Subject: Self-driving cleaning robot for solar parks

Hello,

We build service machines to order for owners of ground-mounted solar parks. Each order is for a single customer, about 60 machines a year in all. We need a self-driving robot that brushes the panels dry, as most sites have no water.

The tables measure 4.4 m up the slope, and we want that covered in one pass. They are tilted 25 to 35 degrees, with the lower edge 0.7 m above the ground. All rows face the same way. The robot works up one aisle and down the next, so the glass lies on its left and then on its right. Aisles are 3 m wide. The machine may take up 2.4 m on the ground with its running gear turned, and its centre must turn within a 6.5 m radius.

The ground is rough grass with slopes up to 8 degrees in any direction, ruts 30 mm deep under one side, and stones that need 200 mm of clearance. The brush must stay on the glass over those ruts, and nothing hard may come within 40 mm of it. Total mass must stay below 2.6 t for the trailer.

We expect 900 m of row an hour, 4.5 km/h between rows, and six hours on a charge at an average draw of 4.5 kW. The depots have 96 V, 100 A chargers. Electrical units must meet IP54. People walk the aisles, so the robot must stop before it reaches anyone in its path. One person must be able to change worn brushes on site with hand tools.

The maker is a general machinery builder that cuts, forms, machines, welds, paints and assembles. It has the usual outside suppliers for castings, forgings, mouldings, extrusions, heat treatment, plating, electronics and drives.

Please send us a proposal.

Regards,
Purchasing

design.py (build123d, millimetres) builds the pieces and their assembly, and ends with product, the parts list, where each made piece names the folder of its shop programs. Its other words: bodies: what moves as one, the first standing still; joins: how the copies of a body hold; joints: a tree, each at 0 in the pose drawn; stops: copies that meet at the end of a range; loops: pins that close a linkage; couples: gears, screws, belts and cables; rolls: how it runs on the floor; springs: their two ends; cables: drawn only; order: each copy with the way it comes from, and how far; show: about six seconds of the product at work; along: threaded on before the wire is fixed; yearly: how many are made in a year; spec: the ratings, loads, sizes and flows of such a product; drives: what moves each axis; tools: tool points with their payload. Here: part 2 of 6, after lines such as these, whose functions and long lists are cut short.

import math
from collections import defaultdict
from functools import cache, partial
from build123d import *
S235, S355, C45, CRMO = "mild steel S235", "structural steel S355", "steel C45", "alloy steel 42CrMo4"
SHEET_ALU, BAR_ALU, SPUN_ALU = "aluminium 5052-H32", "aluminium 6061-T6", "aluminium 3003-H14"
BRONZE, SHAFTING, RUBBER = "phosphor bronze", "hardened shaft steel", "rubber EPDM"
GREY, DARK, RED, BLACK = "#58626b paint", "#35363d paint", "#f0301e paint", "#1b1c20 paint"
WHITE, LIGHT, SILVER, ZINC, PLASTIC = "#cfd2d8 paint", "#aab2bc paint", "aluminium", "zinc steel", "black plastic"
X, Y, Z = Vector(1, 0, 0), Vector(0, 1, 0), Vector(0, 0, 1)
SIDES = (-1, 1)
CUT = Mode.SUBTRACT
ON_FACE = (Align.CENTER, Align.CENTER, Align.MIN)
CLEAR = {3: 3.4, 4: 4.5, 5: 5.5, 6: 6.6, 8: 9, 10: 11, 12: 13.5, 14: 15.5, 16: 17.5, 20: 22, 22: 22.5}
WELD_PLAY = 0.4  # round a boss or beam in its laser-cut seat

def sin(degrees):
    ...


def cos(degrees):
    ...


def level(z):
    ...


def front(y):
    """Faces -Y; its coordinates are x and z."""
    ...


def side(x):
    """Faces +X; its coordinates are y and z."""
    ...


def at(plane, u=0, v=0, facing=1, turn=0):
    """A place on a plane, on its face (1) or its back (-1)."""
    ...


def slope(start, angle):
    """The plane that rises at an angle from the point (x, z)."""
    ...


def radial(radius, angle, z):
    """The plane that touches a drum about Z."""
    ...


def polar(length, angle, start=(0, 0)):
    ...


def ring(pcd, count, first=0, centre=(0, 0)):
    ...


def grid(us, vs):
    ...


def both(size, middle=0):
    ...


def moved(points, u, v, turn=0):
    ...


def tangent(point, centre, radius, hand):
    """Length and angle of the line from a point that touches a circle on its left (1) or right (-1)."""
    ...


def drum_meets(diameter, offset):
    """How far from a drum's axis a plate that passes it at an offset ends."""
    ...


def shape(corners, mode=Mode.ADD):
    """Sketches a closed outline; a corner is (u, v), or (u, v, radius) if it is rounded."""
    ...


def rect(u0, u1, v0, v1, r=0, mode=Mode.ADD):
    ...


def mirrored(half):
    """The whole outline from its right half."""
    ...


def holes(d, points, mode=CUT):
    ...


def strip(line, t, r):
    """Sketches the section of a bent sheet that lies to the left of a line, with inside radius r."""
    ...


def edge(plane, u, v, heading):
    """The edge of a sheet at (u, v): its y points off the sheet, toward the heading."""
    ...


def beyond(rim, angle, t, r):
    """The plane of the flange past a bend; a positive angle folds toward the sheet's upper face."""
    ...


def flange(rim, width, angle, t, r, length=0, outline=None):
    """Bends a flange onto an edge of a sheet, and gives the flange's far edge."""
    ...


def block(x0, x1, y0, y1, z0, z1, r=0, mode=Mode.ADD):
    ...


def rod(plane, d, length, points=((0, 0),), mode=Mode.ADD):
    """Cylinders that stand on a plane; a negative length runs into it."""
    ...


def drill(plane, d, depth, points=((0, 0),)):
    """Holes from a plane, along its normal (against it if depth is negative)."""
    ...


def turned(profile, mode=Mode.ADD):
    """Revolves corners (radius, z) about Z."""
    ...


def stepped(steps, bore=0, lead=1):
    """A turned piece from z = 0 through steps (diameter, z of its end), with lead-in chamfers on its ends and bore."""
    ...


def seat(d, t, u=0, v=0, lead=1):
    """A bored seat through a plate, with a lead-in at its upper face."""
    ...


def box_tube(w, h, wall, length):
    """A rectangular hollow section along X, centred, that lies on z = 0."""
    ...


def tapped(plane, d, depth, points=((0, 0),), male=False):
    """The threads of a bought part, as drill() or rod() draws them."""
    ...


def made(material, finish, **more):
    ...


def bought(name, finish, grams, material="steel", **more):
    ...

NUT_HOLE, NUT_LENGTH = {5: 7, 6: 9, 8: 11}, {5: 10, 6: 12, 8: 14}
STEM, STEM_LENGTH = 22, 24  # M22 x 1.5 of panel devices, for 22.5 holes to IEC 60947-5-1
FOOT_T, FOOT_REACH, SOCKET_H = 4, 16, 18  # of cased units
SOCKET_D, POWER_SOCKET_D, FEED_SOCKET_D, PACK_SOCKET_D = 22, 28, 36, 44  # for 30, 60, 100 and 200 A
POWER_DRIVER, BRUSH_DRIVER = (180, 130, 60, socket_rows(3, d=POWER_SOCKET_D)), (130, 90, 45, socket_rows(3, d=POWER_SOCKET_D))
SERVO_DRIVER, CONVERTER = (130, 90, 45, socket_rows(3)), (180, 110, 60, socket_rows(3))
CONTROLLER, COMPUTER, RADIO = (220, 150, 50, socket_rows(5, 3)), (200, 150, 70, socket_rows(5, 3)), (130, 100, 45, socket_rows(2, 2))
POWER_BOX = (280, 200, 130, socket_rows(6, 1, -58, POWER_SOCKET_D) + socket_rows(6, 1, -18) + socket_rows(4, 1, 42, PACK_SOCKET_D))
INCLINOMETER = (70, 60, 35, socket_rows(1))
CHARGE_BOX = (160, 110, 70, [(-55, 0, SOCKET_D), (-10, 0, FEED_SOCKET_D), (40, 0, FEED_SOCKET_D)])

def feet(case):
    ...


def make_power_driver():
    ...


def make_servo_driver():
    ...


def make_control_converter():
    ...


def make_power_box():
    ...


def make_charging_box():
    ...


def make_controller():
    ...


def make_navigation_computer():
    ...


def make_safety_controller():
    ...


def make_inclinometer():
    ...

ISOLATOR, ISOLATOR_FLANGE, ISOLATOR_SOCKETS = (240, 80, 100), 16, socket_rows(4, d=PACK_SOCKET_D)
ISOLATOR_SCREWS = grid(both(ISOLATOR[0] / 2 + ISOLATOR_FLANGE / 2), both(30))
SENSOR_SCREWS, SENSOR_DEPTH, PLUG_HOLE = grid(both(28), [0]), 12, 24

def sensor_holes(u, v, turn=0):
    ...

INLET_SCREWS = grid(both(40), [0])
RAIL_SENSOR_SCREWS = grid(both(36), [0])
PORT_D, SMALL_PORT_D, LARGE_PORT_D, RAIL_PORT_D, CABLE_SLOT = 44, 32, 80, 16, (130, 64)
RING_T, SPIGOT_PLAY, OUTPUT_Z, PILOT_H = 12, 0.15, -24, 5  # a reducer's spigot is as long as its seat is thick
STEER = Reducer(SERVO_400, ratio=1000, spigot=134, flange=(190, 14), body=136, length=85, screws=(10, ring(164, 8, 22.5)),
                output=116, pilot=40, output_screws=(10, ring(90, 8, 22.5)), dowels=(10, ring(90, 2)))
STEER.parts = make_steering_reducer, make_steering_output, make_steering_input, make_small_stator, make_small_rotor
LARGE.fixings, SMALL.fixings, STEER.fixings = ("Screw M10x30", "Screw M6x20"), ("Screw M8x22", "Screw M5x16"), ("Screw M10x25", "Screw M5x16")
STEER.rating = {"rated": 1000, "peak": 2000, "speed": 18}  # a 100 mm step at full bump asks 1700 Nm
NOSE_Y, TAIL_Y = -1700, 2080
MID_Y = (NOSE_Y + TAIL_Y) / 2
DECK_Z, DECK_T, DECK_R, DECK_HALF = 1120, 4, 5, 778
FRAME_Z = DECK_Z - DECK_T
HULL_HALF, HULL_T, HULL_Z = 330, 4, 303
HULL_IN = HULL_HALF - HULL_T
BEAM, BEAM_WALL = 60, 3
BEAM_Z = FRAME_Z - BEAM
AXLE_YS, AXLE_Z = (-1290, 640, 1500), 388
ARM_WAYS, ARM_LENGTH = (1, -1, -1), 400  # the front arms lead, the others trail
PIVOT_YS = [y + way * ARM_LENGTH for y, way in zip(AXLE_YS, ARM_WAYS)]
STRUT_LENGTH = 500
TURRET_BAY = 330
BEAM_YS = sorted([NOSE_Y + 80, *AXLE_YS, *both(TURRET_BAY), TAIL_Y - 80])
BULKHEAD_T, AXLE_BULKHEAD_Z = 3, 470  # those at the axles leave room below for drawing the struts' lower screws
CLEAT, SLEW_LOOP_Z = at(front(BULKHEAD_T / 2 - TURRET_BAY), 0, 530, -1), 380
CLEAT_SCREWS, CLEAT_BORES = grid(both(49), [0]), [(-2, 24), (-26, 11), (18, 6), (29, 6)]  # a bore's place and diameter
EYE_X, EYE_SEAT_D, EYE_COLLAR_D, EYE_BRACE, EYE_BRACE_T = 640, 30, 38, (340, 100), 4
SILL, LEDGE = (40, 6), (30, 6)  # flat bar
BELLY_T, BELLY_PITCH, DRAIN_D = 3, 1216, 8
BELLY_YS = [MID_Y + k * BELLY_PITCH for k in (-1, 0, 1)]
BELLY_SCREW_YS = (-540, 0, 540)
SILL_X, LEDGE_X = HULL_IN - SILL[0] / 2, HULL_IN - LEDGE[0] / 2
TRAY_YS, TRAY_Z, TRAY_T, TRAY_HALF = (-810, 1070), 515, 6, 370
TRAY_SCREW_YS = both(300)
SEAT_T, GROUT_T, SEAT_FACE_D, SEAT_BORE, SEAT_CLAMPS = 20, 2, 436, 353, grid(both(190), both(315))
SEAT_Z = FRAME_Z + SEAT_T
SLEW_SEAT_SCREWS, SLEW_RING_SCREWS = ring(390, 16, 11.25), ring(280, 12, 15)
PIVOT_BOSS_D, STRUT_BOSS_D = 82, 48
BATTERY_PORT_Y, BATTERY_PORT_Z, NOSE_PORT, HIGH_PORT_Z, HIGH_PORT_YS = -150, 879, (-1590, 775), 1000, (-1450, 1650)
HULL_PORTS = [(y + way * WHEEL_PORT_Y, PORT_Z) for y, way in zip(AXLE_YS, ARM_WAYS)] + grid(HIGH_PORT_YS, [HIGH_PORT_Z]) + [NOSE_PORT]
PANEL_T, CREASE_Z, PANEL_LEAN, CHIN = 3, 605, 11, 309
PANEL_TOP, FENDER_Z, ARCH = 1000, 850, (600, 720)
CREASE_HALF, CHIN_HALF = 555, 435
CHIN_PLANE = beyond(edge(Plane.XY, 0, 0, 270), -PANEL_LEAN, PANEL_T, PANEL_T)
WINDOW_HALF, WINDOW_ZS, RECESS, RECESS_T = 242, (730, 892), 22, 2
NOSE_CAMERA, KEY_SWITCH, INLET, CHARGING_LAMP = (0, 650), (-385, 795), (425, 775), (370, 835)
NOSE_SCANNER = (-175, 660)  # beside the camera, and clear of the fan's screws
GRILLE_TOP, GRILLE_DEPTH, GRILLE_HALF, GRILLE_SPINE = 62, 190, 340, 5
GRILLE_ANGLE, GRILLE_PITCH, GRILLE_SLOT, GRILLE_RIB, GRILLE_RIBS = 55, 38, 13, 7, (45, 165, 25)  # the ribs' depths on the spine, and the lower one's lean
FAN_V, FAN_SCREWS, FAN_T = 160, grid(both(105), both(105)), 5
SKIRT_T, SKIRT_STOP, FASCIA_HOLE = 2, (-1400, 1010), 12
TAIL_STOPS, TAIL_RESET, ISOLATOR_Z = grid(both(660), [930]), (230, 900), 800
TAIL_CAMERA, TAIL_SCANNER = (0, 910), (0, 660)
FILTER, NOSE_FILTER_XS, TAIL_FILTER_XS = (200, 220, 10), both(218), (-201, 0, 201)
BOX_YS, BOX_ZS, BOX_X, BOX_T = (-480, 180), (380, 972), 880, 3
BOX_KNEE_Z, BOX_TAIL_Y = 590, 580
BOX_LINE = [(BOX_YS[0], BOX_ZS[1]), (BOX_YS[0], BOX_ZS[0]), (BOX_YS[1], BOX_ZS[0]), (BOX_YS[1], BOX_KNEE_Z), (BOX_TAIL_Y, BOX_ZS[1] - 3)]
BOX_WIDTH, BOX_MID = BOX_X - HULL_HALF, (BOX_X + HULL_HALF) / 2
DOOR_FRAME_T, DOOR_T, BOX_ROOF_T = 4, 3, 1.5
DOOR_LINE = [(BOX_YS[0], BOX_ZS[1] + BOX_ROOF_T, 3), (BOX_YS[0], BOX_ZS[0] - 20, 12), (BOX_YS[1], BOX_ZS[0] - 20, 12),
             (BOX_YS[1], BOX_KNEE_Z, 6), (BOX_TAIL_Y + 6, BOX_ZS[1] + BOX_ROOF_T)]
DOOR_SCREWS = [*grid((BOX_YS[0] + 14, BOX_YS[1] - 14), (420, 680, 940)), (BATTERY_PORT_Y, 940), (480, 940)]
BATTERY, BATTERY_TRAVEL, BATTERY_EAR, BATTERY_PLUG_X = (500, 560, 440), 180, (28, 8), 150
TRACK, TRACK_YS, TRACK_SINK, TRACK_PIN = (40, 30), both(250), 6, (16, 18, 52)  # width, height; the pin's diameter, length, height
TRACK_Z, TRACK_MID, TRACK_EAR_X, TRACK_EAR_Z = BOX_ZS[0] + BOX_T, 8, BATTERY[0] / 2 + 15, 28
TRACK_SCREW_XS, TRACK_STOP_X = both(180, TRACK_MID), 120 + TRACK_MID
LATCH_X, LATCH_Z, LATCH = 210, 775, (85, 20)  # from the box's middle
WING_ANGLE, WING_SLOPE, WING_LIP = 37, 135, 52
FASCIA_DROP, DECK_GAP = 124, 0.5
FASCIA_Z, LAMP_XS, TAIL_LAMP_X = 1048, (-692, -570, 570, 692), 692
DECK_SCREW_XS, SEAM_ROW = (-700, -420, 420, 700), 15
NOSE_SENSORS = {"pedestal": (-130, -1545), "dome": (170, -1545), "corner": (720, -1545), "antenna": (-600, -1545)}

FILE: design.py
DECK_HATCH_YS, DECK_OPENING, DECK_HATCH_LAP, DECK_HATCH_T = (-610, 1270), (520, 320), 30, 3  # over the trays
DECK_HATCH_SCREWS = [p for p in grid(*[(0, *both((size + DECK_HATCH_LAP) / 2)) for size in DECK_OPENING]) if any(p)]
NOSE_HATCHES, NOSE_OPENING = grid(both(400), [-1480]), (260, 140)  # over the front cable ports
NOSE_HATCH_SCREWS = grid(*[both((size + DECK_HATCH_LAP) / 2) for size in NOSE_OPENING])
GASKET_T, GASKET_FITTED = 3, 2.5
DECK_RAIL_YS, DECK_RAIL, DECK_RAIL_WALL, DECK_RAIL_HALF = (-850, 1040, 1930), 40, 2, 870
RAIL_FOOT_XS, RAIL_FOOT_T, RAIL_FOOT_SCREWS = both(500), 4, grid([0], both(32))
RAIL_SENSOR_X, RAIL_PORT = 820, -90
RADAR_SCREWS = [p for x in both(RAIL_SENSOR_X) for p in moved(RAIL_SENSOR_SCREWS, x, 0)]
SLEW_PORT = (250, 420)
REFLECTOR_YS = (-1110, -640, -160, 160, 600, 1030, 1460, 1890)
WING_CAP_T = 12


@made(S355, GREY)
def make_hull_side():
    nose = NOSE_Y + PANEL_T
    end = [(nose + 8, FRAME_Z), (nose, FRAME_Z - 8), (nose, CREASE_Z),
           (nose + (CREASE_Z - HULL_Z) * sin(PANEL_LEAN) / cos(PANEL_LEAN), HULL_Z)]
    with BuildPart() as plate:
        with BuildSketch():
            shape([*end, *[(2 * MID_Y - y, z) for y, z in reversed(end)]])
            for y in BEAM_YS:
                rect(*both((BEAM + WELD_PLAY) / 2, y), BEAM_Z, DECK_Z, mode=CUT)
            holes(PIVOT_BOSS_D + WELD_PLAY, grid(PIVOT_YS, [AXLE_Z]))
            holes(STRUT_BOSS_D + WELD_PLAY, grid(AXLE_YS, [AXLE_Z + STRUT_LENGTH]))
            holes(PORT_D, HULL_PORTS)
            holes(LARGE_PORT_D, [(BATTERY_PORT_Y, BATTERY_PORT_Z)])
            holes(SMALL_PORT_D, grid(AXLE_YS, [AXLE_Z]))
        extrude(amount=HULL_T)
    return plate.part


@bought("cable cleat with rubber inserts for four cables of 6 to 24 mm", PLASTIC, 90, "PA6")
def make_cable_cleat():
    with BuildPart() as cleat:
        block(-60, 60, -14, 14, 0, CLAMP_FOOT, 4)
        block(-38, 38, -14, 14, CLAMP_FOOT, 48, 4)
        for x, d in CLEAT_BORES:
            drill(front(14), d, 28, [(x, CLAMP_HEIGHT)])
        drill(level(0), CLEAR[6], CLAMP_FOOT, CLEAT_SCREWS)
    return cleat.part


def bulkhead(bottom):
    rect(*both(HULL_IN), bottom, BEAM_Z)
    rect(*both(HULL_IN - 70), 560, BEAM_Z - 60, 50, CUT)


@made(S355, GREY)
def make_bulkhead():
    with BuildPart() as plate:
        with BuildSketch():
            bulkhead(HULL_Z + SILL[1])
            rect(*both(HULL_IN - 70), 375, 500, 50, CUT)
            holes(NUT_HOLE[6], moved(CLEAT_SCREWS, 0, CLEAT.position.Z))
        extrude(amount=BULKHEAD_T)
    return plate.part


@made(S355, GREY)
def make_axle_bulkhead():
    with BuildPart() as plate:
        with BuildSketch():
            bulkhead(AXLE_BULKHEAD_Z)
        extrude(amount=BULKHEAD_T)
    return plate.part


@made(S235, GREY)
def make_cross_beam():
    with BuildPart() as beam:
        box_tube(BEAM, BEAM, BEAM_WALL, 2 * (DECK_HALF - SKIRT_T))
        drill(level(BEAM), NUT_HOLE[6], -BEAM_WALL, grid(DECK_SCREW_XS, both(SEAM_ROW)))
    return beam.part


@made(S235, GREY)
def make_axle_beam():
    with BuildPart() as beam:
        add(make_cross_beam())
        drill(level(0), EYE_SEAT_D, BEAM, grid(both(EYE_X), [0]))
    return beam.part


@made(S355, GREY)
def make_eye_boss():
    length = BEAM + DECK_T + 1
    with BuildPart() as boss:
        stepped([(EYE_SEAT_D - WELD_PLAY, BEAM), (EYE_COLLAR_D, length)])
        drill(level(0), 16, length)
    return boss.part


@made(S355, GREY)
def make_eye_brace():
    length, depth = EYE_BRACE
    with BuildPart() as plate:
        with BuildSketch():
            shape([(0, 0), (0, -depth), (12, -depth), (length, -12), (length, 0)])
        extrude(amount=EYE_BRACE_T / 2, both=True)
    return plate.part


@bought("lifting and lashing eye M16, 1.5 t", "#e8344a paint", 260, threads=tapped(level(0), 16, -24, male=True))
def make_lifting_eye():
    with BuildPart() as eye:
        rod(level(0), 16, -24)
        turned([(0, 0), (18, 0), (18, 8), (12, 14), (0, 14)])
        with Locations(at(front(0), 0, 34)):
            Torus(25, 7)
    return eye.part


@made(S235, GREY)
def make_sill():
    with BuildPart() as bar:
        block(*both(SILL[0] / 2), *both(1.5 * BELLY_PITCH), 0, SILL[1])
        drill(level(0), 6, SILL[1], grid([0], [y - MID_Y + step for y in BELLY_YS for step in BELLY_SCREW_YS]))
    return bar.part


@made(S235, GREY)
def make_ledge():
    with BuildPart() as bar:
        block(*both(LEDGE[0] / 2), *both(TRAY_HALF), 0, LEDGE[1])
        drill(level(0), 6, LEDGE[1], grid([0], TRAY_SCREW_YS))
    return bar.part


def turret_seat_blank():
    with BuildPart() as plate:
        with BuildSketch():
            rect(*both(HULL_HALF), *both(TURRET_BAY - 2), 10)
            holes(SEAT_BORE, [(0, 0)])
            holes(CLEAR[16], SLEW_SEAT_SCREWS)
            holes(CLEAR[8], SEAT_CLAMPS)
        extrude(amount=SEAT_T)
    return plate.part


@made(S355, GREY)
def make_turret_seat():
    with BuildPart() as plate:
        add(turret_seat_blank())
        drill(level(SEAT_T), SEAT_FACE_D, -GROUT_T)
        seat(SEAT_BORE, SEAT_T - GROUT_T)
    return plate.part


@made(SHEET_ALU, GREY)
def make_belly_plate():
    with BuildPart() as plate:
        with BuildSketch():
            rect(*both(HULL_HALF), *both(BELLY_PITCH / 2 - DECK_GAP), 5)
            holes(CLEAR[6], grid(both(SILL_X), BELLY_SCREW_YS))
            holes(DRAIN_D, grid(both(250), both(300)))
        extrude(amount=BELLY_T)
    return plate.part


def grille_slots():
    """Middle and length of the slots in half of the chin's shield: they run down and outward, and a level rib and a slanted one cross them."""
    out, down, (level_rib, slanted_rib, lean) = cos(GRILLE_ANGLE), sin(GRILLE_ANGLE), GRILLE_RIBS
    for k in range(-3, 8):
        u = GRILLE_SPINE + k * GRILLE_PITCH
        start, end = max(0, (GRILLE_SPINE - u) / out), min(GRILLE_DEPTH / down, (GRILLE_HALF - u) / (2 * out))
        ribs = level_rib / down, (slanted_rib * cos(lean) - u * sin(lean)) / sin(GRILLE_ANGLE + lean)
        cuts = sorted([start, end, *[rib for rib in ribs if start < rib < end]])
        for a, b in zip(cuts, cuts[1:]):
            if b - a > 2 * GRILLE_SLOT:
                yield polar((a + b) / 2, GRILLE_ANGLE, (u, GRILLE_TOP)), round(b - a - GRILLE_RIB)


def end_panel():
    """The sheet that closes an end of the hull, from its crease up, with the louvred chin below."""
    upper = [(CREASE_HALF, CREASE_Z), ARCH, (DECK_HALF, FENDER_Z), (DECK_HALF, PANEL_TOP)]
    with BuildSketch() as face:
        shape(mirrored([(x, z - CREASE_Z) for x, z in upper]))
    extrude(face.sketch, PANEL_T)
    flange(edge(Plane.XY, 0, 0, 270), 2 * CREASE_HALF, -PANEL_LEAN, PANEL_T, PANEL_T,
           outline=mirrored([(CREASE_HALF, 0), (CHIN_HALF, CHIN, 15)]))
    with BuildSketch(CHIN_PLANE) as grille:
        for hand in SIDES:
            for (u, v), length in grille_slots():
                with Locations((hand * u, v)):
                    SlotOverall(length, GRILLE_SLOT, rotation=hand * GRILLE_ANGLE)
    extrude(grille.sketch, PANEL_T, dir=CHIN_PLANE.z_dir, mode=CUT)


@made(S235, GREY)
def make_nose_panel():
    low, high = (z - CREASE_Z for z in WINDOW_ZS)
    with BuildPart() as panel:
        end_panel()
        with BuildSketch() as openings:
            rect(*both(WINDOW_HALF), low, high, 6)
            for hand in SIDES:
                with Locations(*[(hand * (WINDOW_HALF + x + 5 * abs(k - 4)), low - 15 + 24 * k) for x in (34, 74) for k in range(9)]):
                    SlotOverall(32, 8, rotation=hand * 15)
            with Locations(*grid(range(-220, 221, 40), (low - 22, high + 22))):
                SlotOverall(30, 8)
        extrude(amount=PANEL_T, mode=CUT)
        for (x, z), turn, screws, plug in ((NOSE_CAMERA, 0, SENSOR_SCREWS, PLUG_HOLE), (NOSE_SCANNER, 0, SENSOR_SCREWS, PLUG_HOLE),
                                         (INLET, 90, INLET_SCREWS, FEED_SOCKET_D + 8)):
            drill(level(0), CLEAR[6], PANEL_T, moved(screws, x, z - CREASE_Z, turn))
            drill(level(0), plug, PANEL_T, [(x, z - CREASE_Z)])
        drill(level(0), CLEAR[STEM], PANEL_T, moved([KEY_SWITCH, CHARGING_LAMP], 0, -CREASE_Z))
        drill(CHIN_PLANE, CLEAR[5], PANEL_T, moved(FAN_SCREWS, 0, FAN_V))
    return panel.part


@made(S235, GREY)
def make_tail_panel():
    with BuildPart() as panel:
        end_panel()
        with BuildSketch(Plane.XY.shift_origin((0, -CREASE_Z, 0))):
            rect(*both(ISOLATOR[0] / 2 + 1), *both(ISOLATOR[1] / 2 + 1, ISOLATOR_Z), 8)
            holes(NUT_HOLE[5], moved(ISOLATOR_SCREWS, 0, ISOLATOR_Z), Mode.ADD)
            holes(CLEAR[STEM], [*TAIL_STOPS, TAIL_RESET], Mode.ADD)
            holes(CLEAR[6], moved(SENSOR_SCREWS, *TAIL_CAMERA) + moved(SENSOR_SCREWS, *TAIL_SCANNER), Mode.ADD)
            holes(PLUG_HOLE, [TAIL_CAMERA, TAIL_SCANNER], Mode.ADD)
        extrude(amount=PANEL_T, mode=CUT)
    return panel.part


@bought("self-adhesive filter mat G3, 200 x 220 x 10", "dark grey plastic", 15, "foam")
def make_filter_mat():
    with BuildPart() as mat:
        block(*both(FILTER[0] / 2), *both(FILTER[1] / 2), 0, FILTER[2])
    return mat.part


@made(S235, GREY)
def make_nose_recess():
    half = (WINDOW_ZS[1] - WINDOW_ZS[0]) / 2 + 5
    with BuildPart() as pan:
        with BuildSketch(Plane.YZ):
            strip([(-half, 0), (-half, -RECESS), (half, -RECESS), (half, 0)], RECESS_T, RECESS_T)
        extrude(amount=WINDOW_HALF + 6, both=True)
    return pan.part


@made(S235, GREY)
def make_fender_skirt():
    nose = NOSE_Y + PANEL_T
    with BuildPart() as plate:
        with BuildSketch():
            shape([(nose, FENDER_Z), (BOX_YS[0], FENDER_Z), (BOX_YS[0], FRAME_Z), (nose + 8, FRAME_Z), (nose, FRAME_Z - 8)])
            holes(CLEAR[STEM], [SKIRT_STOP])
        extrude(amount=SKIRT_T)
    return plate.part


@made(S235, GREY)
def make_battery_box():
    with BuildPart() as box:
        with BuildSketch(Plane.YZ):
            strip(BOX_LINE, BOX_T, BOX_T)
        extrude(amount=BOX_WIDTH / 2, both=True)
        for d, x in ((8, TRACK_SCREW_XS[1]), (10, TRACK_STOP_X)):
            drill(level(BOX_ZS[0]), CLEAR[d], BOX_T, moved(grid(both(x - TRACK_MID), TRACK_YS), 0, BATTERY_PORT_Y))
        with BuildSketch(front(BOX_YS[0])):
            with Locations(*grid(both(LATCH_X), [LATCH_Z])):
                SlotOverall(*LATCH)
        extrude(amount=-BOX_T, mode=CUT)
    return box.part


@made(S235, GREY)
def make_box_roof():
    with BuildPart() as plate:
        block(*both(BOX_WIDTH / 2), BOX_YS[0], BOX_TAIL_Y + 4, 0, BOX_ROOF_T)
    return plate.part


@made(S235, GREY)
def make_door_frame():
    with BuildPart() as plate:
        with BuildSketch():
            shape(DOOR_LINE)
            rect(BOX_YS[0] + 28, BOX_YS[1] - 28, BOX_ZS[0] + BOX_T - 1, BOX_ZS[1] - 60, 6, CUT)
            holes(NUT_HOLE[6], DOOR_SCREWS)
        extrude(amount=DOOR_FRAME_T)
    return plate.part


@made(SHEET_ALU, GREY)
def make_battery_door():
    with BuildPart() as plate:
        with BuildSketch():
            shape(DOOR_LINE)
            holes(CLEAR[6], DOOR_SCREWS)
        extrude(amount=DOOR_T)
    return plate.part


@bought("oval blanking plug for an 85 x 20 slot", "black rubber", 12, RUBBER)
def make_slot_plug():
    with BuildPart() as plug:
        for z, height, lip in ((-6, 6, 0), (0, 2, 6)):
            with BuildSketch(level(z)):
                SlotOverall(LATCH[0] + lip, LATCH[1] + lip)
            extrude(amount=height)
    return plug.part


@bought("roller track 40 x 30 x 540 with eight ball-bearing rollers and a locating pin, 250 kg", ZINC, 1500,
        threads=tapped(level(0), 8, 16, grid(TRACK_SCREW_XS, [0])) + tapped(level(0), 10, 20, [(TRACK_STOP_X, 0)])
        + tapped(level(TRACK_EAR_Z), 10, -22, [(TRACK_EAR_X, 0)]))
def make_roller_track():  # its rollers are drawn as one with it
    (width, height), (pin_d, pin_length, pin_z), back = TRACK, TRACK_PIN, -BATTERY[0] / 2
    with BuildPart() as track:
        block(back - 10, BATTERY[0] / 2 + BATTERY_EAR[0], *both(width / 2), 0, 20)
        for x in range(TRACK_MID - 210, TRACK_MID + 211, 60):
            block(*both(16, x), *both(width / 2 - 3), 3, 20, mode=CUT)
            rod(front(width / 2 - 3), 24, width - 6, [(x, height - 12)])
        block(back - 10, back, *both(width / 2), 20, pin_z + 16)
        rod(side(back), pin_d, pin_length, [(0, pin_z)])
        block(BATTERY[0] / 2, BATTERY[0] / 2 + BATTERY_EAR[0], *both(width / 2), 20, TRACK_EAR_Z)
        drill(level(0), 8, 16, grid(TRACK_SCREW_XS, [0]))
        drill(level(0), 10, 20, [(TRACK_STOP_X, 0)])
        drill(level(TRACK_EAR_Z), 10, -22, [(TRACK_EAR_X, 0)])
    return track.part


BATTERY_PLUG = at(side(BATTERY_PLUG_X), 0, BATTERY_PORT_Z - TRACK_Z, -1)


@bought("lithium iron phosphate battery pack 96 V 200 Ah with fuse, management system, protection and thermistors, IP67", BLACK, 180000)
def make_battery():
    (length, width, height), (pin_d, pin_length, pin_z), bottom = BATTERY, TRACK_PIN, TRACK[1] - TRACK_SINK
    face, top = length / 2, TRACK[1] + height
    with BuildPart() as pack:
        block(*both(face), *both(width / 2), bottom, top, 6)
        for y in TRACK_YS:
            block(*both(face), *both(TRACK[0] / 2 + 1, y), bottom, TRACK[1], mode=CUT)
            block(TRACK_STOP_X - BATTERY_TRAVEL - 5, TRACK_STOP_X + 8, *both(6, y), bottom, TRACK[1] + 14, mode=CUT)
            block(face, face + BATTERY_EAR[0], *both(TRACK[0] / 2, y), TRACK_EAR_Z, TRACK_EAR_Z + BATTERY_EAR[1])
        drill(level(TRACK_EAR_Z), CLEAR[10], BATTERY_EAR[1], grid([TRACK_EAR_X], TRACK_YS))
        drill(side(-face), pin_d + 1, pin_length + 2, grid(TRACK_YS, [pin_z]))
        with BuildSketch(level(300)):
            strip([(face, -100), (face + 30, -100), (face + 30, 100), (face, 100)], 6, 6)
        extrude(amount=24)
        block(BATTERY_PLUG_X + SOCKET_H, face - 20, -30, 30, top, top + 50, 6)
        rod(Plane(BATTERY_PLUG), PACK_SOCKET_D, -SOCKET_H)
        drill(level(top), 12, -20, grid(both(200), both(230)))
    return pack.part


@bought("axial fan 200 mm 24 V 30 W with filter and guard, IP54", PLASTIC, 1100, "PA6")
def make_hull_fan():
    with BuildPart() as fan:
        block(-115, 115, -115, 115, 0, FAN_T, 10)
        rod(level(0), 210, 60)
        drill(level(0), 196, 52)
        rod(level(8), 80, 44)
        with PolarLocations(62, 6):
            with Locations((0, 0, 56)):
                Cylinder(26, 8, mode=CUT)
        drill(level(0), CLEAR[5], FAN_T, FAN_SCREWS)
    return fan.part


def wing_edges(y):
    """The deck's right edge, and the lower edge of its wing's slope."""
    rim = edge(Plane.XY, DECK_HALF, y, 0)
    return rim, edge(beyond(rim, -WING_ANGLE, DECK_T, DECK_R), 0, WING_SLOPE, 90)


def wing(y0, y1, hand):
    rim = edge(Plane.XY, hand * DECK_HALF, (y0 + y1) / 2, 90 - 90 * hand)
    knee = flange(rim, y1 - y0, -WING_ANGLE, DECK_T, DECK_R, WING_SLOPE)
    flange(knee, y1 - y0, WING_ANGLE - 90, DECK_T, DECK_R, WING_LIP)


LIP = beyond(wing_edges(0)[1], WING_ANGLE - 90, DECK_T, DECK_R).origin
LIP_X, LIP_Z = LIP.X + DECK_T, FRAME_Z + LIP.Z - WING_LIP / 2
NOSE_DECK_YS, FRONT_DECK_YS = (NOSE_Y + DECK_R, AXLE_YS[0] - DECK_GAP), (AXLE_YS[0] + DECK_GAP, -TURRET_BAY - DECK_GAP)
REAR_DECK_YS = (TURRET_BAY + DECK_GAP, TAIL_Y - DECK_R)
NOSE_DECK_SCREWS = grid(DECK_SCREW_XS, (BEAM_YS[0] - SEAM_ROW, BEAM_YS[1] - SEAM_ROW))
FRONT_DECK_SCREWS = grid(DECK_SCREW_XS, (BEAM_YS[1] + SEAM_ROW, BEAM_YS[2] - SEAM_ROW))
SIDE_DECK_SCREWS = grid(DECK_SCREW_XS[2:], both(TURRET_BAY - SEAM_ROW))
REAR_DECK_SCREWS = grid(DECK_SCREW_XS, [y + SEAM_ROW for y in BEAM_YS[3:]])


def rail_screws(y):
    return [p for x in RAIL_FOOT_XS for p in moved(RAIL_FOOT_SCREWS, x, y)]


def rail_holes(ys):
    holes(NUT_HOLE[6], [p for y in ys for p in rail_screws(y)])
    holes(PORT_D, [(0, y + RAIL_PORT) for y in ys])


def eye_holes(ys):
    holes(EYE_COLLAR_D + 4, grid(both(EYE_X), ys))


def deck_opening(x, y, opening=DECK_OPENING, screws=DECK_HATCH_SCREWS):
    rect(*both(opening[0] / 2, x), *both(opening[1] / 2, y), 20, CUT)
    holes(NUT_HOLE[6], moved(screws, x, y))


def hatch_plate(opening, screws, t=DECK_HATCH_T):
    with BuildPart() as plate:
        with BuildSketch():
            RectangleRounded(*[size + 2 * DECK_HATCH_LAP for size in opening], 15)
            holes(CLEAR[6], screws)
        extrude(amount=t)
    return plate.part


def hatch_gasket(opening, screws):
    with BuildPart() as gasket:
        add(hatch_plate(opening, screws, GASKET_T))
        block(*both(opening[0] / 2), *both(opening[1] / 2), 0, GASKET_T, 20, CUT)
    return gasket.part


@made(SHEET_ALU, GREY)
def make_deck_hatch():
    return hatch_plate(DECK_OPENING, DECK_HATCH_SCREWS)


@made(RUBBER, "black rubber")
def make_hatch_gasket():
    return hatch_gasket(DECK_OPENING, DECK_HATCH_SCREWS)


@made(SHEET_ALU, GREY)
def make_nose_hatch():
    return hatch_plate(NOSE_OPENING, NOSE_HATCH_SCREWS)


@made(RUBBER, "black rubber")
def make_nose_gasket():
    return hatch_gasket(NOSE_OPENING, NOSE_HATCH_SCREWS)


@made(SHEET_ALU, GREY)
def make_nose_deck():
    with BuildPart() as deck:
        with BuildSketch():
            rect(*both(DECK_HALF), *NOSE_DECK_YS)
            holes(CLEAR[6], NOSE_DECK_SCREWS)
            for name in ("pedestal", "dome", "corner"):
                sensor_holes(*NOSE_SENSORS[name])
            holes(CLEAR[STEM], [NOSE_SENSORS["antenna"]])
            for place in NOSE_HATCHES:
                deck_opening(*place, NOSE_OPENING, NOSE_HATCH_SCREWS)
            eye_holes(AXLE_YS[:1])
        extrude(amount=DECK_T)
        flange(edge(Plane.XY, 0, NOSE_DECK_YS[0], 270), 2 * DECK_HALF, -90, DECK_T, DECK_R, FASCIA_DROP)
        drill(front(NOSE_Y), CLEAR[STEM], DECK_T, grid(LAMP_XS, [FASCIA_Z - FRAME_Z]))
        drill(front(NOSE_Y), FASCIA_HOLE, DECK_T, [(0, FASCIA_Z - FRAME_Z)])
    return deck.part


@made(SHEET_ALU, GREY)
def make_front_deck():
    with BuildPart() as deck:
        with BuildSketch():
            rect(*both(DECK_HALF), *FRONT_DECK_YS)
            holes(CLEAR[6], FRONT_DECK_SCREWS)
            eye_holes(AXLE_YS[:1])
            deck_opening(0, DECK_HATCH_YS[0])
            rail_holes(DECK_RAIL_YS[:1])
        extrude(amount=DECK_T)
        for hand in SIDES:
            wing(*FRONT_DECK_YS, hand)
    return deck.part


@made(SHEET_ALU, GREY)
def make_side_deck():
    with BuildPart() as deck:
        with BuildSketch():
            rect(HULL_HALF + 8, DECK_HALF, *both(TURRET_BAY - DECK_GAP))
            holes(CLEAR[6], SIDE_DECK_SCREWS)
        extrude(amount=DECK_T)
        wing(*both(TURRET_BAY - DECK_GAP), 1)
    return deck.part


@made(SHEET_ALU, GREY)
def make_rear_deck():
    with BuildPart() as deck:
        with BuildSketch():
            rect(*both(DECK_HALF), *REAR_DECK_YS)
            holes(CLEAR[6], REAR_DECK_SCREWS)
            eye_holes(AXLE_YS[1:])
            deck_opening(0, DECK_HATCH_YS[1])
            holes(PORT_D, [SLEW_PORT])
            rail_holes(DECK_RAIL_YS[1:])
        extrude(amount=DECK_T)
        for hand in SIDES:
            wing(REAR_DECK_YS[0], REAR_DECK_YS[1] - DECK_T, hand)
        flange(edge(Plane.XY, 0, REAR_DECK_YS[1], 90), 2 * (DECK_HALF - DECK_T), -90, DECK_T, DECK_R, FASCIA_DROP)
        drill(front(TAIL_Y), CLEAR[STEM], -DECK_T, grid(both(TAIL_LAMP_X), [FASCIA_Z - FRAME_Z]))
    return deck.part


@made(RUBBER, "black rubber")
def make_wing_cap():
    rim, knee = wing_edges(0)
    top = beyond(rim, -WING_ANGLE, DECK_T, DECK_R).origin
    with BuildPart() as cap:
        with BuildSketch():
            shape([(p.X - DECK_HALF, p.Z) for p in (top, knee.origin, LIP, LIP - Z * WING_LIP)]
                  + [(LIP.X - DECK_HALF - 30, LIP.Z - WING_LIP - 8, 5), (top.X - DECK_HALF, top.Z - 45, 5)])
        extrude(amount=WING_CAP_T / 2, both=True)
    return cap.part


@made(S235, DARK)
def make_deck_rail():
    with BuildPart() as tube:
        box_tube(DECK_RAIL, DECK_RAIL, DECK_RAIL_WALL, 2 * DECK_RAIL_HALF)
        drill(level(DECK_RAIL), NUT_HOLE[5], -DECK_RAIL_WALL, RADAR_SCREWS)
    return tube.part


@bought("ribbed plug for square tube 40 x 2", PLASTIC, 8, "PE")
def make_tube_plug():
    with BuildPart() as plug:
        block(*both(DECK_RAIL / 2), *both(DECK_RAIL / 2), 0, 3, 2 * DECK_RAIL_WALL)
        block(*both(DECK_RAIL / 2 - DECK_RAIL_WALL), *both(DECK_RAIL / 2 - DECK_RAIL_WALL), -9, 0, DECK_RAIL_WALL)
    return plug.part


@made(S235, DARK)
def make_rail_foot():
    with BuildPart() as plate:
        with BuildSketch():
            rect(-30, 30, -46, 46, 10)
            holes(CLEAR[6], RAIL_FOOT_SCREWS)
        extrude(amount=RAIL_FOOT_T)
    return plate.part


# What stands on the trays: name, piece, case, x, y
FRONT_UNITS = [("wheel 1 left", make_power_driver, POWER_DRIVER, -150, -280), ("wheel 1 right", make_power_driver, POWER_DRIVER, 150, -280),
               ("steering left", make_servo_driver, SERVO_DRIVER, -150, -130), ("steering right", make_servo_driver, SERVO_DRIVER, 150, -130),
               ("vehicle controller", make_controller, CONTROLLER, -150, 60), ("computer", make_navigation_computer, COMPUTER, 150, 60),
               ("control converter", make_control_converter, CONVERTER, -190, 280), ("slew", make_servo_driver, SERVO_DRIVER, 10, 280),
               ("charging box", make_charging_box, CHARGE_BOX, 200, 280)]
REAR_UNITS = [("wheel 2 left", make_power_driver, POWER_DRIVER, -150, -290), ("wheel 2 right", make_power_driver, POWER_DRIVER, 150, -290),
              ("wheel 3 left", make_power_driver, POWER_DRIVER, -150, -145), ("wheel 3 right", make_power_driver, POWER_DRIVER, 150, -145),
              ("safety", make_safety_controller, CONTROLLER, 0, 10), ("power box", make_power_box, POWER_BOX, 0, 215),
              ("inclinometer", make_inclinometer, INCLINOMETER, 190, 60)]
TRAY_SCREWS = grid(both(LEDGE_X), TRAY_SCREW_YS)


def unit_holes(units, turn=0):
    return [p for _, _, case, u, v in units for p in moved(feet(case), u, v, turn)]


def tray(units):
    rect(*both(HULL_IN - 4), *both(TRAY_HALF), 8)
    holes(CLEAR[6], TRAY_SCREWS)
    holes(5, unit_holes(units))


@made(SHEET_ALU, SILVER)
def make_front_tray():
    with BuildPart() as plate:
        with BuildSketch():
            tray(FRONT_UNITS)
        extrude(amount=TRAY_T)
    return plate.part


@made(SHEET_ALU, SILVER)
def make_rear_tray():
    with BuildPart() as plate:
        with BuildSketch():
            tray(REAR_UNITS)
        extrude(amount=TRAY_T)
    return plate.part


# ================================================================ wheel stations
# In a station's frame x is the distance from the centre plane, and the axle is the X axis.

TYRE_X, TYRE_WIDTH, RIM_D, TREAD_BLOCKS = 796, 268, 381, 32  # 31x10.5R15 on a 15 x 8 rim
WHEEL_STUDS, HUB_PILOT, RIM_DISC_T = ring(114.3, 5, 90), 70, 8
PIN_D, PIVOT_D = 50, 60  # the shoulder's pin; the suspension's shafts, which bear 4.0 kNm on the bump stops
RUNNING_PLAY, PRESS, BUSH_PLAY = 0.06, 0.09, 0.12  # pressing a bush in closes its bore by about 0.07
BUSH_WALL, BUSH_LENGTH, BUSH_FLANGE, HUB_WALL = 5, 40, 5, 9
SHOULDER_HUB_D, ARM_HUB_D = (pin + 2 * (BUSH_WALL + HUB_WALL) for pin in (PIN_D, PIVOT_D))
BOSS_END_X, BOSS_SCREW_X, BOSS_X, ARM_HUB_LENGTH, END_PLAY = 246, 272, 340, 110, 0.5
# A tube joins each pair of bosses and shares the shaft's bending, so that they don't rock in the hull's sides.
# It is butt-welded through its whole wall, against a bevel and on a spigot of each boss
PIVOT_TUBE_WALL, BOSS_SPIGOT, ROOT_GAP = 6, 8, 1.5
PIVOT_TUBE_BORE, PIVOT_TUBE_HALF = PIVOT_BOSS_D - 2 * PIVOT_TUBE_WALL, BOSS_END_X + BOSS_SPIGOT - ROOT_GAP
ARM_HUB_X = BOSS_X + END_PLAY + BUSH_FLANGE
SHAFT_HALF = ARM_HUB_X + ARM_HUB_LENGTH + BUSH_FLANGE + END_PLAY
PIVOT_FLANGE_D, PIVOT_SEAL_BORE, PIVOT_SEAL_T = 78, 76, 6.5
CAP_T = 8
INNER_CHEEK_X, INNER_CHEEK_T, ARM_GAP, OUTER_CHEEK_T = 352, 6, 60, 12
OUTER_CHEEK_X = INNER_CHEEK_X + INNER_CHEEK_T + ARM_GAP
ARM_FACE_X, STRUT_X = OUTER_CHEEK_X + OUTER_CHEEK_T, OUTER_CHEEK_X - ARM_GAP / 2
# The arm is a torsion box, shut by the hub and by an end plate beside the strut's eye: 4.0 kNm at full bump make 128 MPa in its webs
ARM_HALF, WEB_T, WEB_Z, WEB_START, ARM_END_Y, ARM_END_T, ARM_VENT_D = 56, 6, 42, 34, 42, 10, 10
ARM_NIPPLE = 75  # degrees up from the arm's line: the grease gun comes from above, clear of the battery box
ARM_SCREWS = grid(both(69), both(69))
CABLE_CLAMP_SCREWS, CLAMP_FOOT, CLAMP_HEIGHT, CLAMP_PITCH, ARM_CLAMP_Y = grid([0], both(40)), 5, 28, 24, 200
DRIVE_X, DRIVE_FLANGE_D, DRIVE_FLANGE_T, DRIVE_PILOT, MOTOR_LENGTH = 690, 230, 13, 142, 160
DRIVE_SCREWS, HUB_X = ring(196, 8, 22.5), 815
MOUNT_T, HOUSING_D, HOUSING_WALL, HOUSING_PORT_X = 12, 160, 4, 482
ADAPTER_T, YOKE_GUSSET, YOKE_GUSSET_T = 20, (170, 100), 8
ADAPTER_X = ARM_FACE_X + ADAPTER_T
KINGPIN_X, YOKE_Z, YOKE_HALF, YOKE_NOSE, LUG_R = 610, 124, 104, 98, 62
KNUCKLE_Z = YOKE_Z + RING_T + OUTPUT_Z - MOUNT_T
LOWER_LUG_Z, LOWER_LUG_T, DRIVER_HOLE = 97, 20, 13  # a driver reaches the knuckle's screws through the lower jaw and lug
KINGPIN_D, KINGPIN_PILOT, KINGPIN_SCREWS, KINGPIN_FLANGE = 30, 34, ring(56, 4, 45), (72, 10)
# The bearing's seat opens downward, away from the upper lug: it is bored from outside after welding, from that lug's face and pilot
KINGPIN_BEARING, KINGPIN_SEAT = (47, 18), 46.97  # GE30: the outer ring's diameter and width
JAW_DRAINS = grid([-140], both(20)) + grid([-5], both(66))
LOCK, LUG_TAIL, LOCK_STOP, LOCK_STOP_T = 25, (130, 20), (40, 30), 20  # the lower lug's tail meets a stop at each lock
BUMP, DROOP = 45, 40  # at the wheel
SPRING_OUTER, SPRING_WIRE, SPRING_FITTED, SPRING_Z = 92, 16, 300, 155
STRUT_EYE, STRUT_TOP_EYE, STRUT_EYE_WIDTH, STRUT_TUBE_TOP, PISTON_Z = 50, 60, 40, 340, 250
# The top eye turns on a shouldered sleeve. Its M20 clamps with 190 kN: 90 MPa under the shoulder, on the boss's bare face, and 320 under the washer.
# The strut's 9.9 kN at full bump take 15 MPa off the shoulder's edge, so the joint stays shut and the screw is not bent
SLEEVE_D, SLEEVE_BORE, SLEEVE_SHOULDER, STRUT_WASHER = 36, 20.5, (58, 6), (21, 50, 6)
WHEEL_DRIVE = "wheel motor 96 V 2 kW with planetary gearbox 85:1, brake, encoder, tapered roller hub and a hub disconnect for towing, IP67"
WHEEL = "wheel 15 x 8, five holes on 114.3, with mud tyre 31x10.5R15 LT"

STRUT = "coil-over damper, eye to eye 500, with a 140 N/mm spring, tender spring, threaded seat, lined top eye, and bump and rebound stops"


@bought(WHEEL, "#4a4440 rubber", 19000, "rubber")
def make_tyre():
    bead, half, tread = RIM_D / 2, TYRE_WIDTH / 2, AXLE_Z - 12
    outside = [(bead, 101), (bead + 18, 101), (290, half + 4, 120), (tread, half - 14, 28)]
    inside = [(tread - 14, half - 28, 20), (290, half - 8, 100), (bead + 16, 86), (bead, 86)]
    other = lambda corners: [(c[0], -c[1], *c[2:]) for c in reversed(corners)]
    with BuildPart() as tyre:
        turned([*outside, *other(outside), *other(inside), *inside])
        with BuildSketch(side(tread - 6)) as lugs:
            for hand in SIDES:
                shape([(hand * u, hand * v) for u, v in [(-30, 4), (10, 4), (32, 28), (14, 56), (-16, 38)]])
        with BuildSketch(front(25)) as shoulder:
            shape([(tread - 6, 66), (AXLE_Z - 1, 66), (AXLE_Z - 4, half - 14), (tread - 30, half - 4), (tread - 38, half - 12)])
        centre = extrude(lugs.sketch, AXLE_Z - tread + 5, mode=Mode.PRIVATE)
        lug = extrude(shoulder.sketch, 50, dir=-Y, mode=Mode.PRIVATE)
        with PolarLocations(0, TREAD_BLOCKS):
            add([centre, lug, lug.rotate(Axis.X, 180).rotate(Axis.Z, 180 / TREAD_BLOCKS)])
    return tyre.part


@bought(WHEEL, WHITE, 10500)
def make_rim():
    bead, disc = RIM_D / 2, HUB_X - TYRE_X
    with BuildPart() as rim:
        turned([(bead + 17, 101), (bead + 17, 108), (bead - 4, 108, 4), (bead - 4, 78), (bead - 16, 60), (bead - 16, disc + 30),
                (100, disc + RIM_DISC_T), (HUB_PILOT / 2 + 0.1, disc + RIM_DISC_T), (HUB_PILOT / 2 + 0.1, disc), (102, disc),
                (bead - 16, disc + 24), (bead - 16, -60), (bead - 4, -78), (bead - 4, -108, 4), (bead + 17, -108), (bead + 17, -101),
                (bead, -101), (bead, -76), (bead - 12, -58), (bead - 12, 58), (bead, 76), (bead, 101)])
        drill(level(disc), CLEAR[12], RIM_DISC_T, WHEEL_STUDS)
        drill(level(disc), 34, 36, ring(270, 10))
    return rim.part


@bought(WHEEL_DRIVE, BLACK, 24000)
def make_wheel_drive():
    with BuildPart() as drive:
        turned([(0, -MOTOR_LENGTH), (68, -MOTOR_LENGTH, 8), (68, -MOUNT_T - 2), (DRIVE_PILOT / 2 - 0.03, -MOUNT_T), (DRIVE_PILOT / 2 - 0.03, 0),
                (DRIVE_FLANGE_D / 2, 0), (DRIVE_FLANGE_D / 2, DRIVE_FLANGE_T), (84, DRIVE_FLANGE_T), (84, 80), (60, 100), (35.05, 100),
                (35.05, 40), (0, 40)])
        drill(level(-MOTOR_LENGTH), POWER_SOCKET_D, 4)
        drill(level(0), CLEAR[12], DRIVE_FLANGE_T, DRIVE_SCREWS)
    return drive.part


@bought(WHEEL_DRIVE, "steel", 5000, threads=tapped(level(HUB_X - DRIVE_X), 12, 26, WHEEL_STUDS, male=True))
def make_wheel_hub():
    face = HUB_X - DRIVE_X
    with BuildPart() as hub:
        turned([(0, 40.1), (35, 40.1), (35, face - 16), (76, face - 16), (76, face), (HUB_PILOT / 2, face), (HUB_PILOT / 2, face + 30, 8), (0, face + 30)])
        rod(level(face), 12, 26, WHEEL_STUDS)
    return hub.part


@made(S355, GREY)
def make_pivot_boss():
    spigot, rim = PIVOT_TUBE_BORE - WELD_PLAY, PIVOT_BOSS_D / 2
    with BuildPart() as boss:
        stepped([(spigot, BOSS_SPIGOT), (PIVOT_BOSS_D, HULL_HALF - BOSS_END_X), (PIVOT_BOSS_D + 8, BOSS_X - BOSS_END_X)], PIVOT_D + RUNNING_PLAY)
        turned([(spigot / 2, BOSS_SPIGOT), (rim, BOSS_SPIGOT), (rim, BOSS_SPIGOT + PIVOT_TUBE_WALL)], CUT)
        drill(side(0), 8, rim, [(0, BOSS_SCREW_X - BOSS_END_X)])
    return boss.part


@made(S355, GREY)
def make_pivot_tube():
    with BuildPart() as tube:
        rod(level(-PIVOT_TUBE_HALF), PIVOT_BOSS_D, 2 * PIVOT_TUBE_HALF)
        drill(level(-PIVOT_TUBE_HALF), PIVOT_TUBE_BORE, 2 * PIVOT_TUBE_HALF)
    return tube.part


@made(S355, GREY)
def make_strut_boss():
    length = STRUT_X - STRUT_EYE_WIDTH / 2 - SLEEVE_SHOULDER[1] - HULL_IN
    with BuildPart() as boss:
        stepped([(STRUT_BOSS_D, HULL_T), (STRUT_BOSS_D + 12, length)])
        drill(level(0), 20, length)
    return boss.part


@made(SHAFTING, "steel")
def make_pivot_shaft():
    with BuildPart() as shaft:
        rod(level(-SHAFT_HALF), PIVOT_D, 2 * SHAFT_HALF)
        for hand in SIDES:
            drill(level(hand * SHAFT_HALF), 16, -hand * 34)
    return shaft.part


@made(S355, ZINC)
def make_pivot_cap():
    with BuildPart() as plate:
        with BuildSketch():
            Circle(ARM_HUB_D / 2)
            holes(CLEAR[16], [(0, 0)])
        extrude(amount=CAP_T)
    return plate.part


def flanged_bush(pin, rim):
    outside = pin + 2 * BUSH_WALL
    with BuildPart() as bush:
        stepped([(outside + PRESS, BUSH_LENGTH), (rim, BUSH_LENGTH + BUSH_FLANGE)], pin + BUSH_PLAY, 0.8)
    return bush.part


@made(BRONZE, "bronze")
def make_pivot_bush():
    return flanged_bush(PIVOT_D, PIVOT_FLANGE_D)


@bought("axial dust seal 76 x 86 x 6.5", "black rubber", 8, "rubber NBR")
def make_pivot_seal():  # it is stretched over the bush's flange
    with BuildPart() as seal:
        rod(level(0), ARM_HUB_D - 2, PIVOT_SEAL_T)
        drill(level(0), PIVOT_SEAL_BORE, PIVOT_SEAL_T)
    return seal.part


def hub_tube(diameter, length):
    """A hub for two bushes, tapped for the nipple that greases the room between them."""
    with BuildPart() as hub:
        stepped([(diameter, length)], diameter - 2 * HUB_WALL)
        drill(radial(diameter / 2, 0, length / 2), 6, -2 * HUB_WALL)
    return hub.part


@made(S355, BLACK)
def make_arm_hub():
    return hub_tube(ARM_HUB_D, ARM_HUB_LENGTH)


@made(S355, BLACK)
def make_inner_cheek():
    with BuildPart() as plate:
        with BuildSketch():
            SlotCenterPoint((ARM_LENGTH / 2, 0), (0, 0), 2 * ARM_HALF)
            holes(ARM_HUB_D + WELD_PLAY, [(ARM_LENGTH, 0)])
            holes(CLEAR[12], [(0, 0)])
        extrude(amount=INNER_CHEEK_T)
    return plate.part


@made(S355, BLACK)
def make_outer_cheek():
    half = [(-96, 96, 26), (90, 96, 26), (190, ARM_HALF, 60), (ARM_LENGTH + ARM_HALF, ARM_HALF, ARM_HALF)]
    with BuildPart() as plate:
        with BuildSketch():
            shape([*half, *[(u, -v, r) for u, v, r in reversed(half)]])
            holes(ARM_HUB_D + WELD_PLAY, [(ARM_LENGTH, 0)])
            holes(CLEAR[16], ARM_SCREWS)
            holes(12, [(0, 0)])
            holes(6, moved(CABLE_CLAMP_SCREWS, ARM_CLAMP_Y, 0))
        extrude(amount=OUTER_CHEEK_T)
    return plate.part


@made(S355, BLACK)
def make_arm_web():
    with BuildPart() as plate:
        block(*both(ARM_GAP / 2), WEB_START, ARM_LENGTH - drum_meets(ARM_HUB_D, WEB_Z), 0, WEB_T)
    return plate.part


@made(S355, BLACK)
def make_arm_end_plate():
    with BuildPart() as plate:
        with BuildSketch():
            Rectangle(ARM_GAP, 2 * WEB_Z)
            holes(ARM_VENT_D, [(0, 0)])
        extrude(amount=ARM_END_T)
    return plate.part


@made(S355, BLACK)
def make_housing_foot():
    with BuildPart() as plate:
        with BuildSketch():
            rect(-96, 96, -96, 96, 26)
            holes(HOUSING_D - 30, [(0, 0)])
            holes(16, ARM_SCREWS)
        extrude(amount=ADAPTER_T)
    return plate.part


@made(S355, BLACK)
def make_housing_tube():
    start = ADAPTER_X
    with BuildPart() as tube:
        rod(level(0), HOUSING_D, DRIVE_X - MOUNT_T - start)
        drill(level(0), HOUSING_D - 2 * HOUSING_WALL, DRIVE_X)
        drill(side(0), PORT_D, HOUSING_D, [(0, HOUSING_PORT_X - start)])
    return tube.part


@made(S355, BLACK)
def make_drive_flange():
    with BuildPart() as plate:
        with BuildSketch():
            rect(*both(DRIVE_FLANGE_D / 2), *both(DRIVE_FLANGE_D / 2), 50)
            holes(12, DRIVE_SCREWS)
        extrude(amount=MOUNT_T)
        seat(DRIVE_PILOT, MOUNT_T)
    return plate.part


@made(S355, BLACK)
def make_yoke_back():
    with BuildPart() as plate:
        with BuildSketch():
            rect(*both(YOKE_HALF + 6), *both(YOKE_Z + RING_T + 10), 10)
            holes(16, ARM_SCREWS)
            holes(30, [(0, 0)])
        extrude(amount=ADAPTER_T)
    return plate.part


JAW_ROOT = ADAPTER_X - KINGPIN_X


@made(S355, BLACK)
def make_yoke_top():
    with BuildPart() as plate:
        with BuildSketch():
            shape([(JAW_ROOT, -YOKE_HALF), (YOKE_NOSE, -YOKE_HALF, YOKE_NOSE + 2), (YOKE_NOSE, YOKE_HALF, YOKE_NOSE + 2), (JAW_ROOT, YOKE_HALF)])
            holes(STEER.screw, STEER.screws)
        extrude(amount=RING_T)
        seat(STEER.spigot, RING_T)
    return plate.part


@made(S355, BLACK)
def make_yoke_bottom():
    half = [(JAW_ROOT, YOKE_HALF, 0), (-50, YOKE_HALF, 40), (LUG_R + 2, 46, 40)]
    with BuildPart() as plate:
        with BuildSketch():
            shape([*half, *[(u, -v, r) for u, v, r in reversed(half)]])
            holes(8, KINGPIN_SCREWS)
            holes(DRIVER_HOLE, STEER.output_screws)
            holes(CLEAR[8], JAW_DRAINS)
        extrude(amount=RING_T)
        seat(KINGPIN_PILOT, RING_T)
    return plate.part


@made(S355, BLACK)
def make_lock_stop():
    with BuildPart() as plate:
        block(*both(LOCK_STOP[0] / 2), *both(LOCK_STOP[1] / 2), 0, LOCK_STOP_T, 3)
    return plate.part


@made(S355, BLACK)
def make_yoke_gusset():  # the upper jaw carries the wheel's whole load
    length, depth = YOKE_GUSSET
    with BuildPart() as plate:
        with BuildSketch():
            shape([(0, 0), (0, -depth), (10, -depth), (length, -10), (length, 0)])
        extrude(amount=YOKE_GUSSET_T)
    return plate.part


def knuckle_lug():
    root = DRIVE_X - MOUNT_T - KINGPIN_X
    shape([(root, LUG_R), (-LUG_R, LUG_R, LUG_R), (-LUG_R, -LUG_R, LUG_R), (root, -LUG_R)])


@made(S355, BLACK)
def make_knuckle_top():
    with BuildPart() as plate:
        with BuildSketch():
            knuckle_lug()
            STEER.output_holes()
        extrude(amount=MOUNT_T)
        seat(STEER.pilot, MOUNT_T)
    return plate.part


def knuckle_bottom_blank():
    with BuildPart() as plate:
        with BuildSketch():
            knuckle_lug()
            rect(-LUG_TAIL[0], 0, *both(LUG_TAIL[1]), 5)
            holes(KINGPIN_BEARING[0] - 4, [(0, 0)])
            holes(DRIVER_HOLE, STEER.output_screws)
        extrude(amount=LOWER_LUG_T)
    return plate.part


@made(S355, BLACK)
def make_knuckle_bottom():
    with BuildPart() as plate:
        add(knuckle_bottom_blank())
        drill(level(LOWER_LUG_T), KINGPIN_SEAT, -KINGPIN_BEARING[1])
        with Locations((0, 0, LOWER_LUG_T - 1)):
            Cone(KINGPIN_SEAT / 2, KINGPIN_SEAT / 2 + 1, 1, align=ON_FACE, mode=CUT)
    return plate.part


@bought("sealed spherical plain bearing GE30, 30 x 47 x 22, maintenance-free", "steel", 160)
def make_kingpin_bearing():  # its two rings are drawn as one
    outside, width = KINGPIN_BEARING
    with BuildPart() as bearing:
        rod(level(0), outside, width)
        rod(level(-2), 35, width + 4)
        drill(level(-2), KINGPIN_D, width + 4)
    return bearing.part


KINGPIN_JOURNAL = LOWER_LUG_T + 3  # its shoulder lies 1 under the bearing's inner ring and keeps the bearing in its seat
KINGPIN_SHANK = YOKE_Z - LOWER_LUG_Z + RING_T


@made(CRMO, "blackened steel")
def make_kingpin():  # it floats in its bearing: the reducer's tapered bearings take all the thrust
    rim, t = KINGPIN_FLANGE
    with BuildPart() as pin:
        stepped([(KINGPIN_D - 0.04, KINGPIN_JOURNAL), (KINGPIN_PILOT - 0.04, KINGPIN_SHANK), (rim, KINGPIN_SHANK + t)])
        drill(level(KINGPIN_SHANK), CLEAR[8], t, KINGPIN_SCREWS)
    return pin.part


@bought(STRUT, BLACK, 2200)
def make_strut_tube():  # the bonded bush that lets its clamped eye rock is left out
    with BuildPart() as tube:
        turned([(0, 15), (14, 15), (14, 35), (22, 45), (22, SPRING_Z - 8), (SPRING_OUTER / 2 + 2, SPRING_Z - 8), (SPRING_OUTER / 2 + 2, SPRING_Z),
                (28, SPRING_Z), (28, STRUT_TUBE_TOP), (0, STRUT_TUBE_TOP)])
        rod(side(-ARM_GAP / 2 + 0.25), STRUT_EYE, ARM_GAP - 0.5)
        drill(side(-ARM_GAP / 2), 12.2, ARM_GAP)
        drill(level(PISTON_Z - BUMP), 36.2, BUMP + 20 + DROOP)
        drill(level(PISTON_Z), 20.1, STRUT_TUBE_TOP)
    return tube.part


@bought(STRUT, "chrome", 1300)
def make_strut_rod():
    top = SPRING_Z + SPRING_FITTED
    with BuildPart() as shaft:
        turned([(0, PISTON_Z), (18, PISTON_Z), (18, PISTON_Z + 20), (10, PISTON_Z + 20), (10, top - 12), (28, top - 12), (28, top),
                (SPRING_OUTER / 2 + 2, top), (SPRING_OUTER / 2 + 2, top + 8), (14, top + 14), (14, STRUT_LENGTH - 15), (0, STRUT_LENGTH - 15)])
        rod(side((END_PLAY - STRUT_EYE_WIDTH) / 2), STRUT_TOP_EYE, STRUT_EYE_WIDTH - END_PLAY, [(0, STRUT_LENGTH)])
        drill(side(-STRUT_EYE_WIDTH / 2), SLEEVE_D + 0.1, STRUT_EYE_WIDTH, [(0, STRUT_LENGTH)])
    return shaft.part


@made(CRMO, ZINC)
def make_strut_sleeve():
    rim, t = SLEEVE_SHOULDER
    with BuildPart() as sleeve:
        stepped([(SLEEVE_D, STRUT_EYE_WIDTH), (rim, STRUT_EYE_WIDTH + t)], SLEEVE_BORE, 0.5)
    return sleeve.part


@bought("hardened heavy washer DIN 6340, 21 x 50 x 6", ZINC, 76)
def make_strut_washer():
    bore, outside, t = STRUT_WASHER
    with BuildPart() as disc:
        rod(level(0), outside, t)
        drill(level(0), bore, t)
    return disc.part


# The main spring has 11 working coils and is 270 long as fitted; the tender spring, shut at 30, keeps it seated in droop.
# The seats are set so that the hull stands level with the arm stowed. Both springs are drawn as one tube
def strut_spring():
    with BuildPart() as coil:
        rod(level(SPRING_Z), SPRING_OUTER, SPRING_FITTED)
        drill(level(SPRING_Z), SPRING_OUTER - 2 * SPRING_WIRE, SPRING_FITTED)
    return coil.part


@bought(STRUT, RED, 5200, "spring steel")
def make_strut_spring():  # free length 289: 2660 N as fitted
    return strut_spring()


@bought(STRUT, RED, 5200, "spring steel")
def make_front_strut_spring():  # free length 296: 3580 N as fitted
    return strut_spring()


# ================================================================ slew drive, column and cabinet
# The turret's frame stands on the floor under the slew axis, with the arm along +X.

SLEW = 10
SLEW_D, SLEW_HEIGHT, SLEW_BORE, SLEW_RATIO = 430, 91, 220, 61 * 50
WORM_Y, WORM_Z, WORM_FACE, SLEW_HEAD_Z = 218, 45, 270, 30
WORM_PLANE = Plane((0, WORM_Y, WORM_Z), Y, X)
SLEW_PILOT_H, SLEW_PILOT_PLAY = 5, 1  # the grout fills the pilots' play
BASE_T, BASE_FACE_D, BASE_BORE, BASE_DRAINS = 20, 346, 237, grid((-240, 175), both(100))
BASE_WINDOW_XS, BASE_WINDOW_HALF = (-445, -310), 165  # a lightening window under the cabinet's shelf
BASE_Z = SEAT_Z + SLEW_HEIGHT
FOOT_Z = BASE_Z + BASE_T
COLUMN_HALF, COLUMN_T, WALL_T, LAND = 130, 6, 5, 6
COLUMN_IN = COLUMN_HALF - COLUMN_T
KNEE, NAPE = (205, 2185), (-295, 2235)
SHOULDER, TIP_R, TRUNNION = (780, 2990), 82, (20, 2140)
THROAT_LENGTH, THROAT_ANGLE = tangent(KNEE, SHOULDER, TIP_R, -1)
NECK_LENGTH, NECK_ANGLE = tangent(NAPE, SHOULDER, TIP_R, 1)
NECK, THROAT_END, THROAT_PORT = slope(NAPE, NECK_ANGLE), 620, (250, 92)
COVER_SPAN, COVER_HALF, COVER_DEPTH, COVER_T, COVER_FORK = (12, 900), COLUMN_IN - 0.3, 75, 3, 410
COVER_SCREWS = moved([(35 + 130 * k, -55) for k in range(7)], *NAPE, NECK_ANGLE)
COLUMN_SEAMS, SEAM = [(-210, 2290), (-20, 2050)], (0.6, 0.3)  # place and top of the seams up the near side; they are scribed
HATCH_AT, HATCH, HATCH_T = (-15, 1628), (170, 125), 3
HATCH_SCREWS = grid(both(HATCH[0] / 2 - 13), both(HATCH[1] / 2 - 13))
GUSSET, GUSSET_T, GUSSET_XS = (70, 280), 8, (-148, 145)
PAD_D, PAD_T, TRUNNION_PILOT, TRUNNION_D, TRUNNION_SCREWS, TRUNNION_FLANGE = 160, 12, 60, 40, ring(88, 4, 45), 10
BLOCK_HALF, TRUNNION_RECESS = 118, (28, 8)
SHOULDER_HUB_HALF, SHOULDER_BOSS_D, KEEPER_T = 73, 70, 5
TAIL_PIN_D, TAIL_BOSS_D, ROD_EYE_WIDTH = 30, 46, 50
SHOULDER_KEEPER, TAIL_KEEPER = (PIN_D, 8, 60), (TAIL_PIN_D, 6, 44)  # pin, screw, reach of the locking screw
SHOULDER_KEEPER_TURN, TAIL_KEEPER_TURN = -20, -15
BOOM_ANGLE, TAIL_AT = 12, (-425, 140)
TAIL_PIN = moved([TAIL_AT], *SHOULDER, BOOM_ANGLE)[0]
RAM_LENGTH = math.dist(TRUNNION, TAIL_PIN)
RAM_ANGLE = math.degrees(math.atan2(TAIL_PIN[1] - TRUNNION[1], TAIL_PIN[0] - TRUNNION[0]))
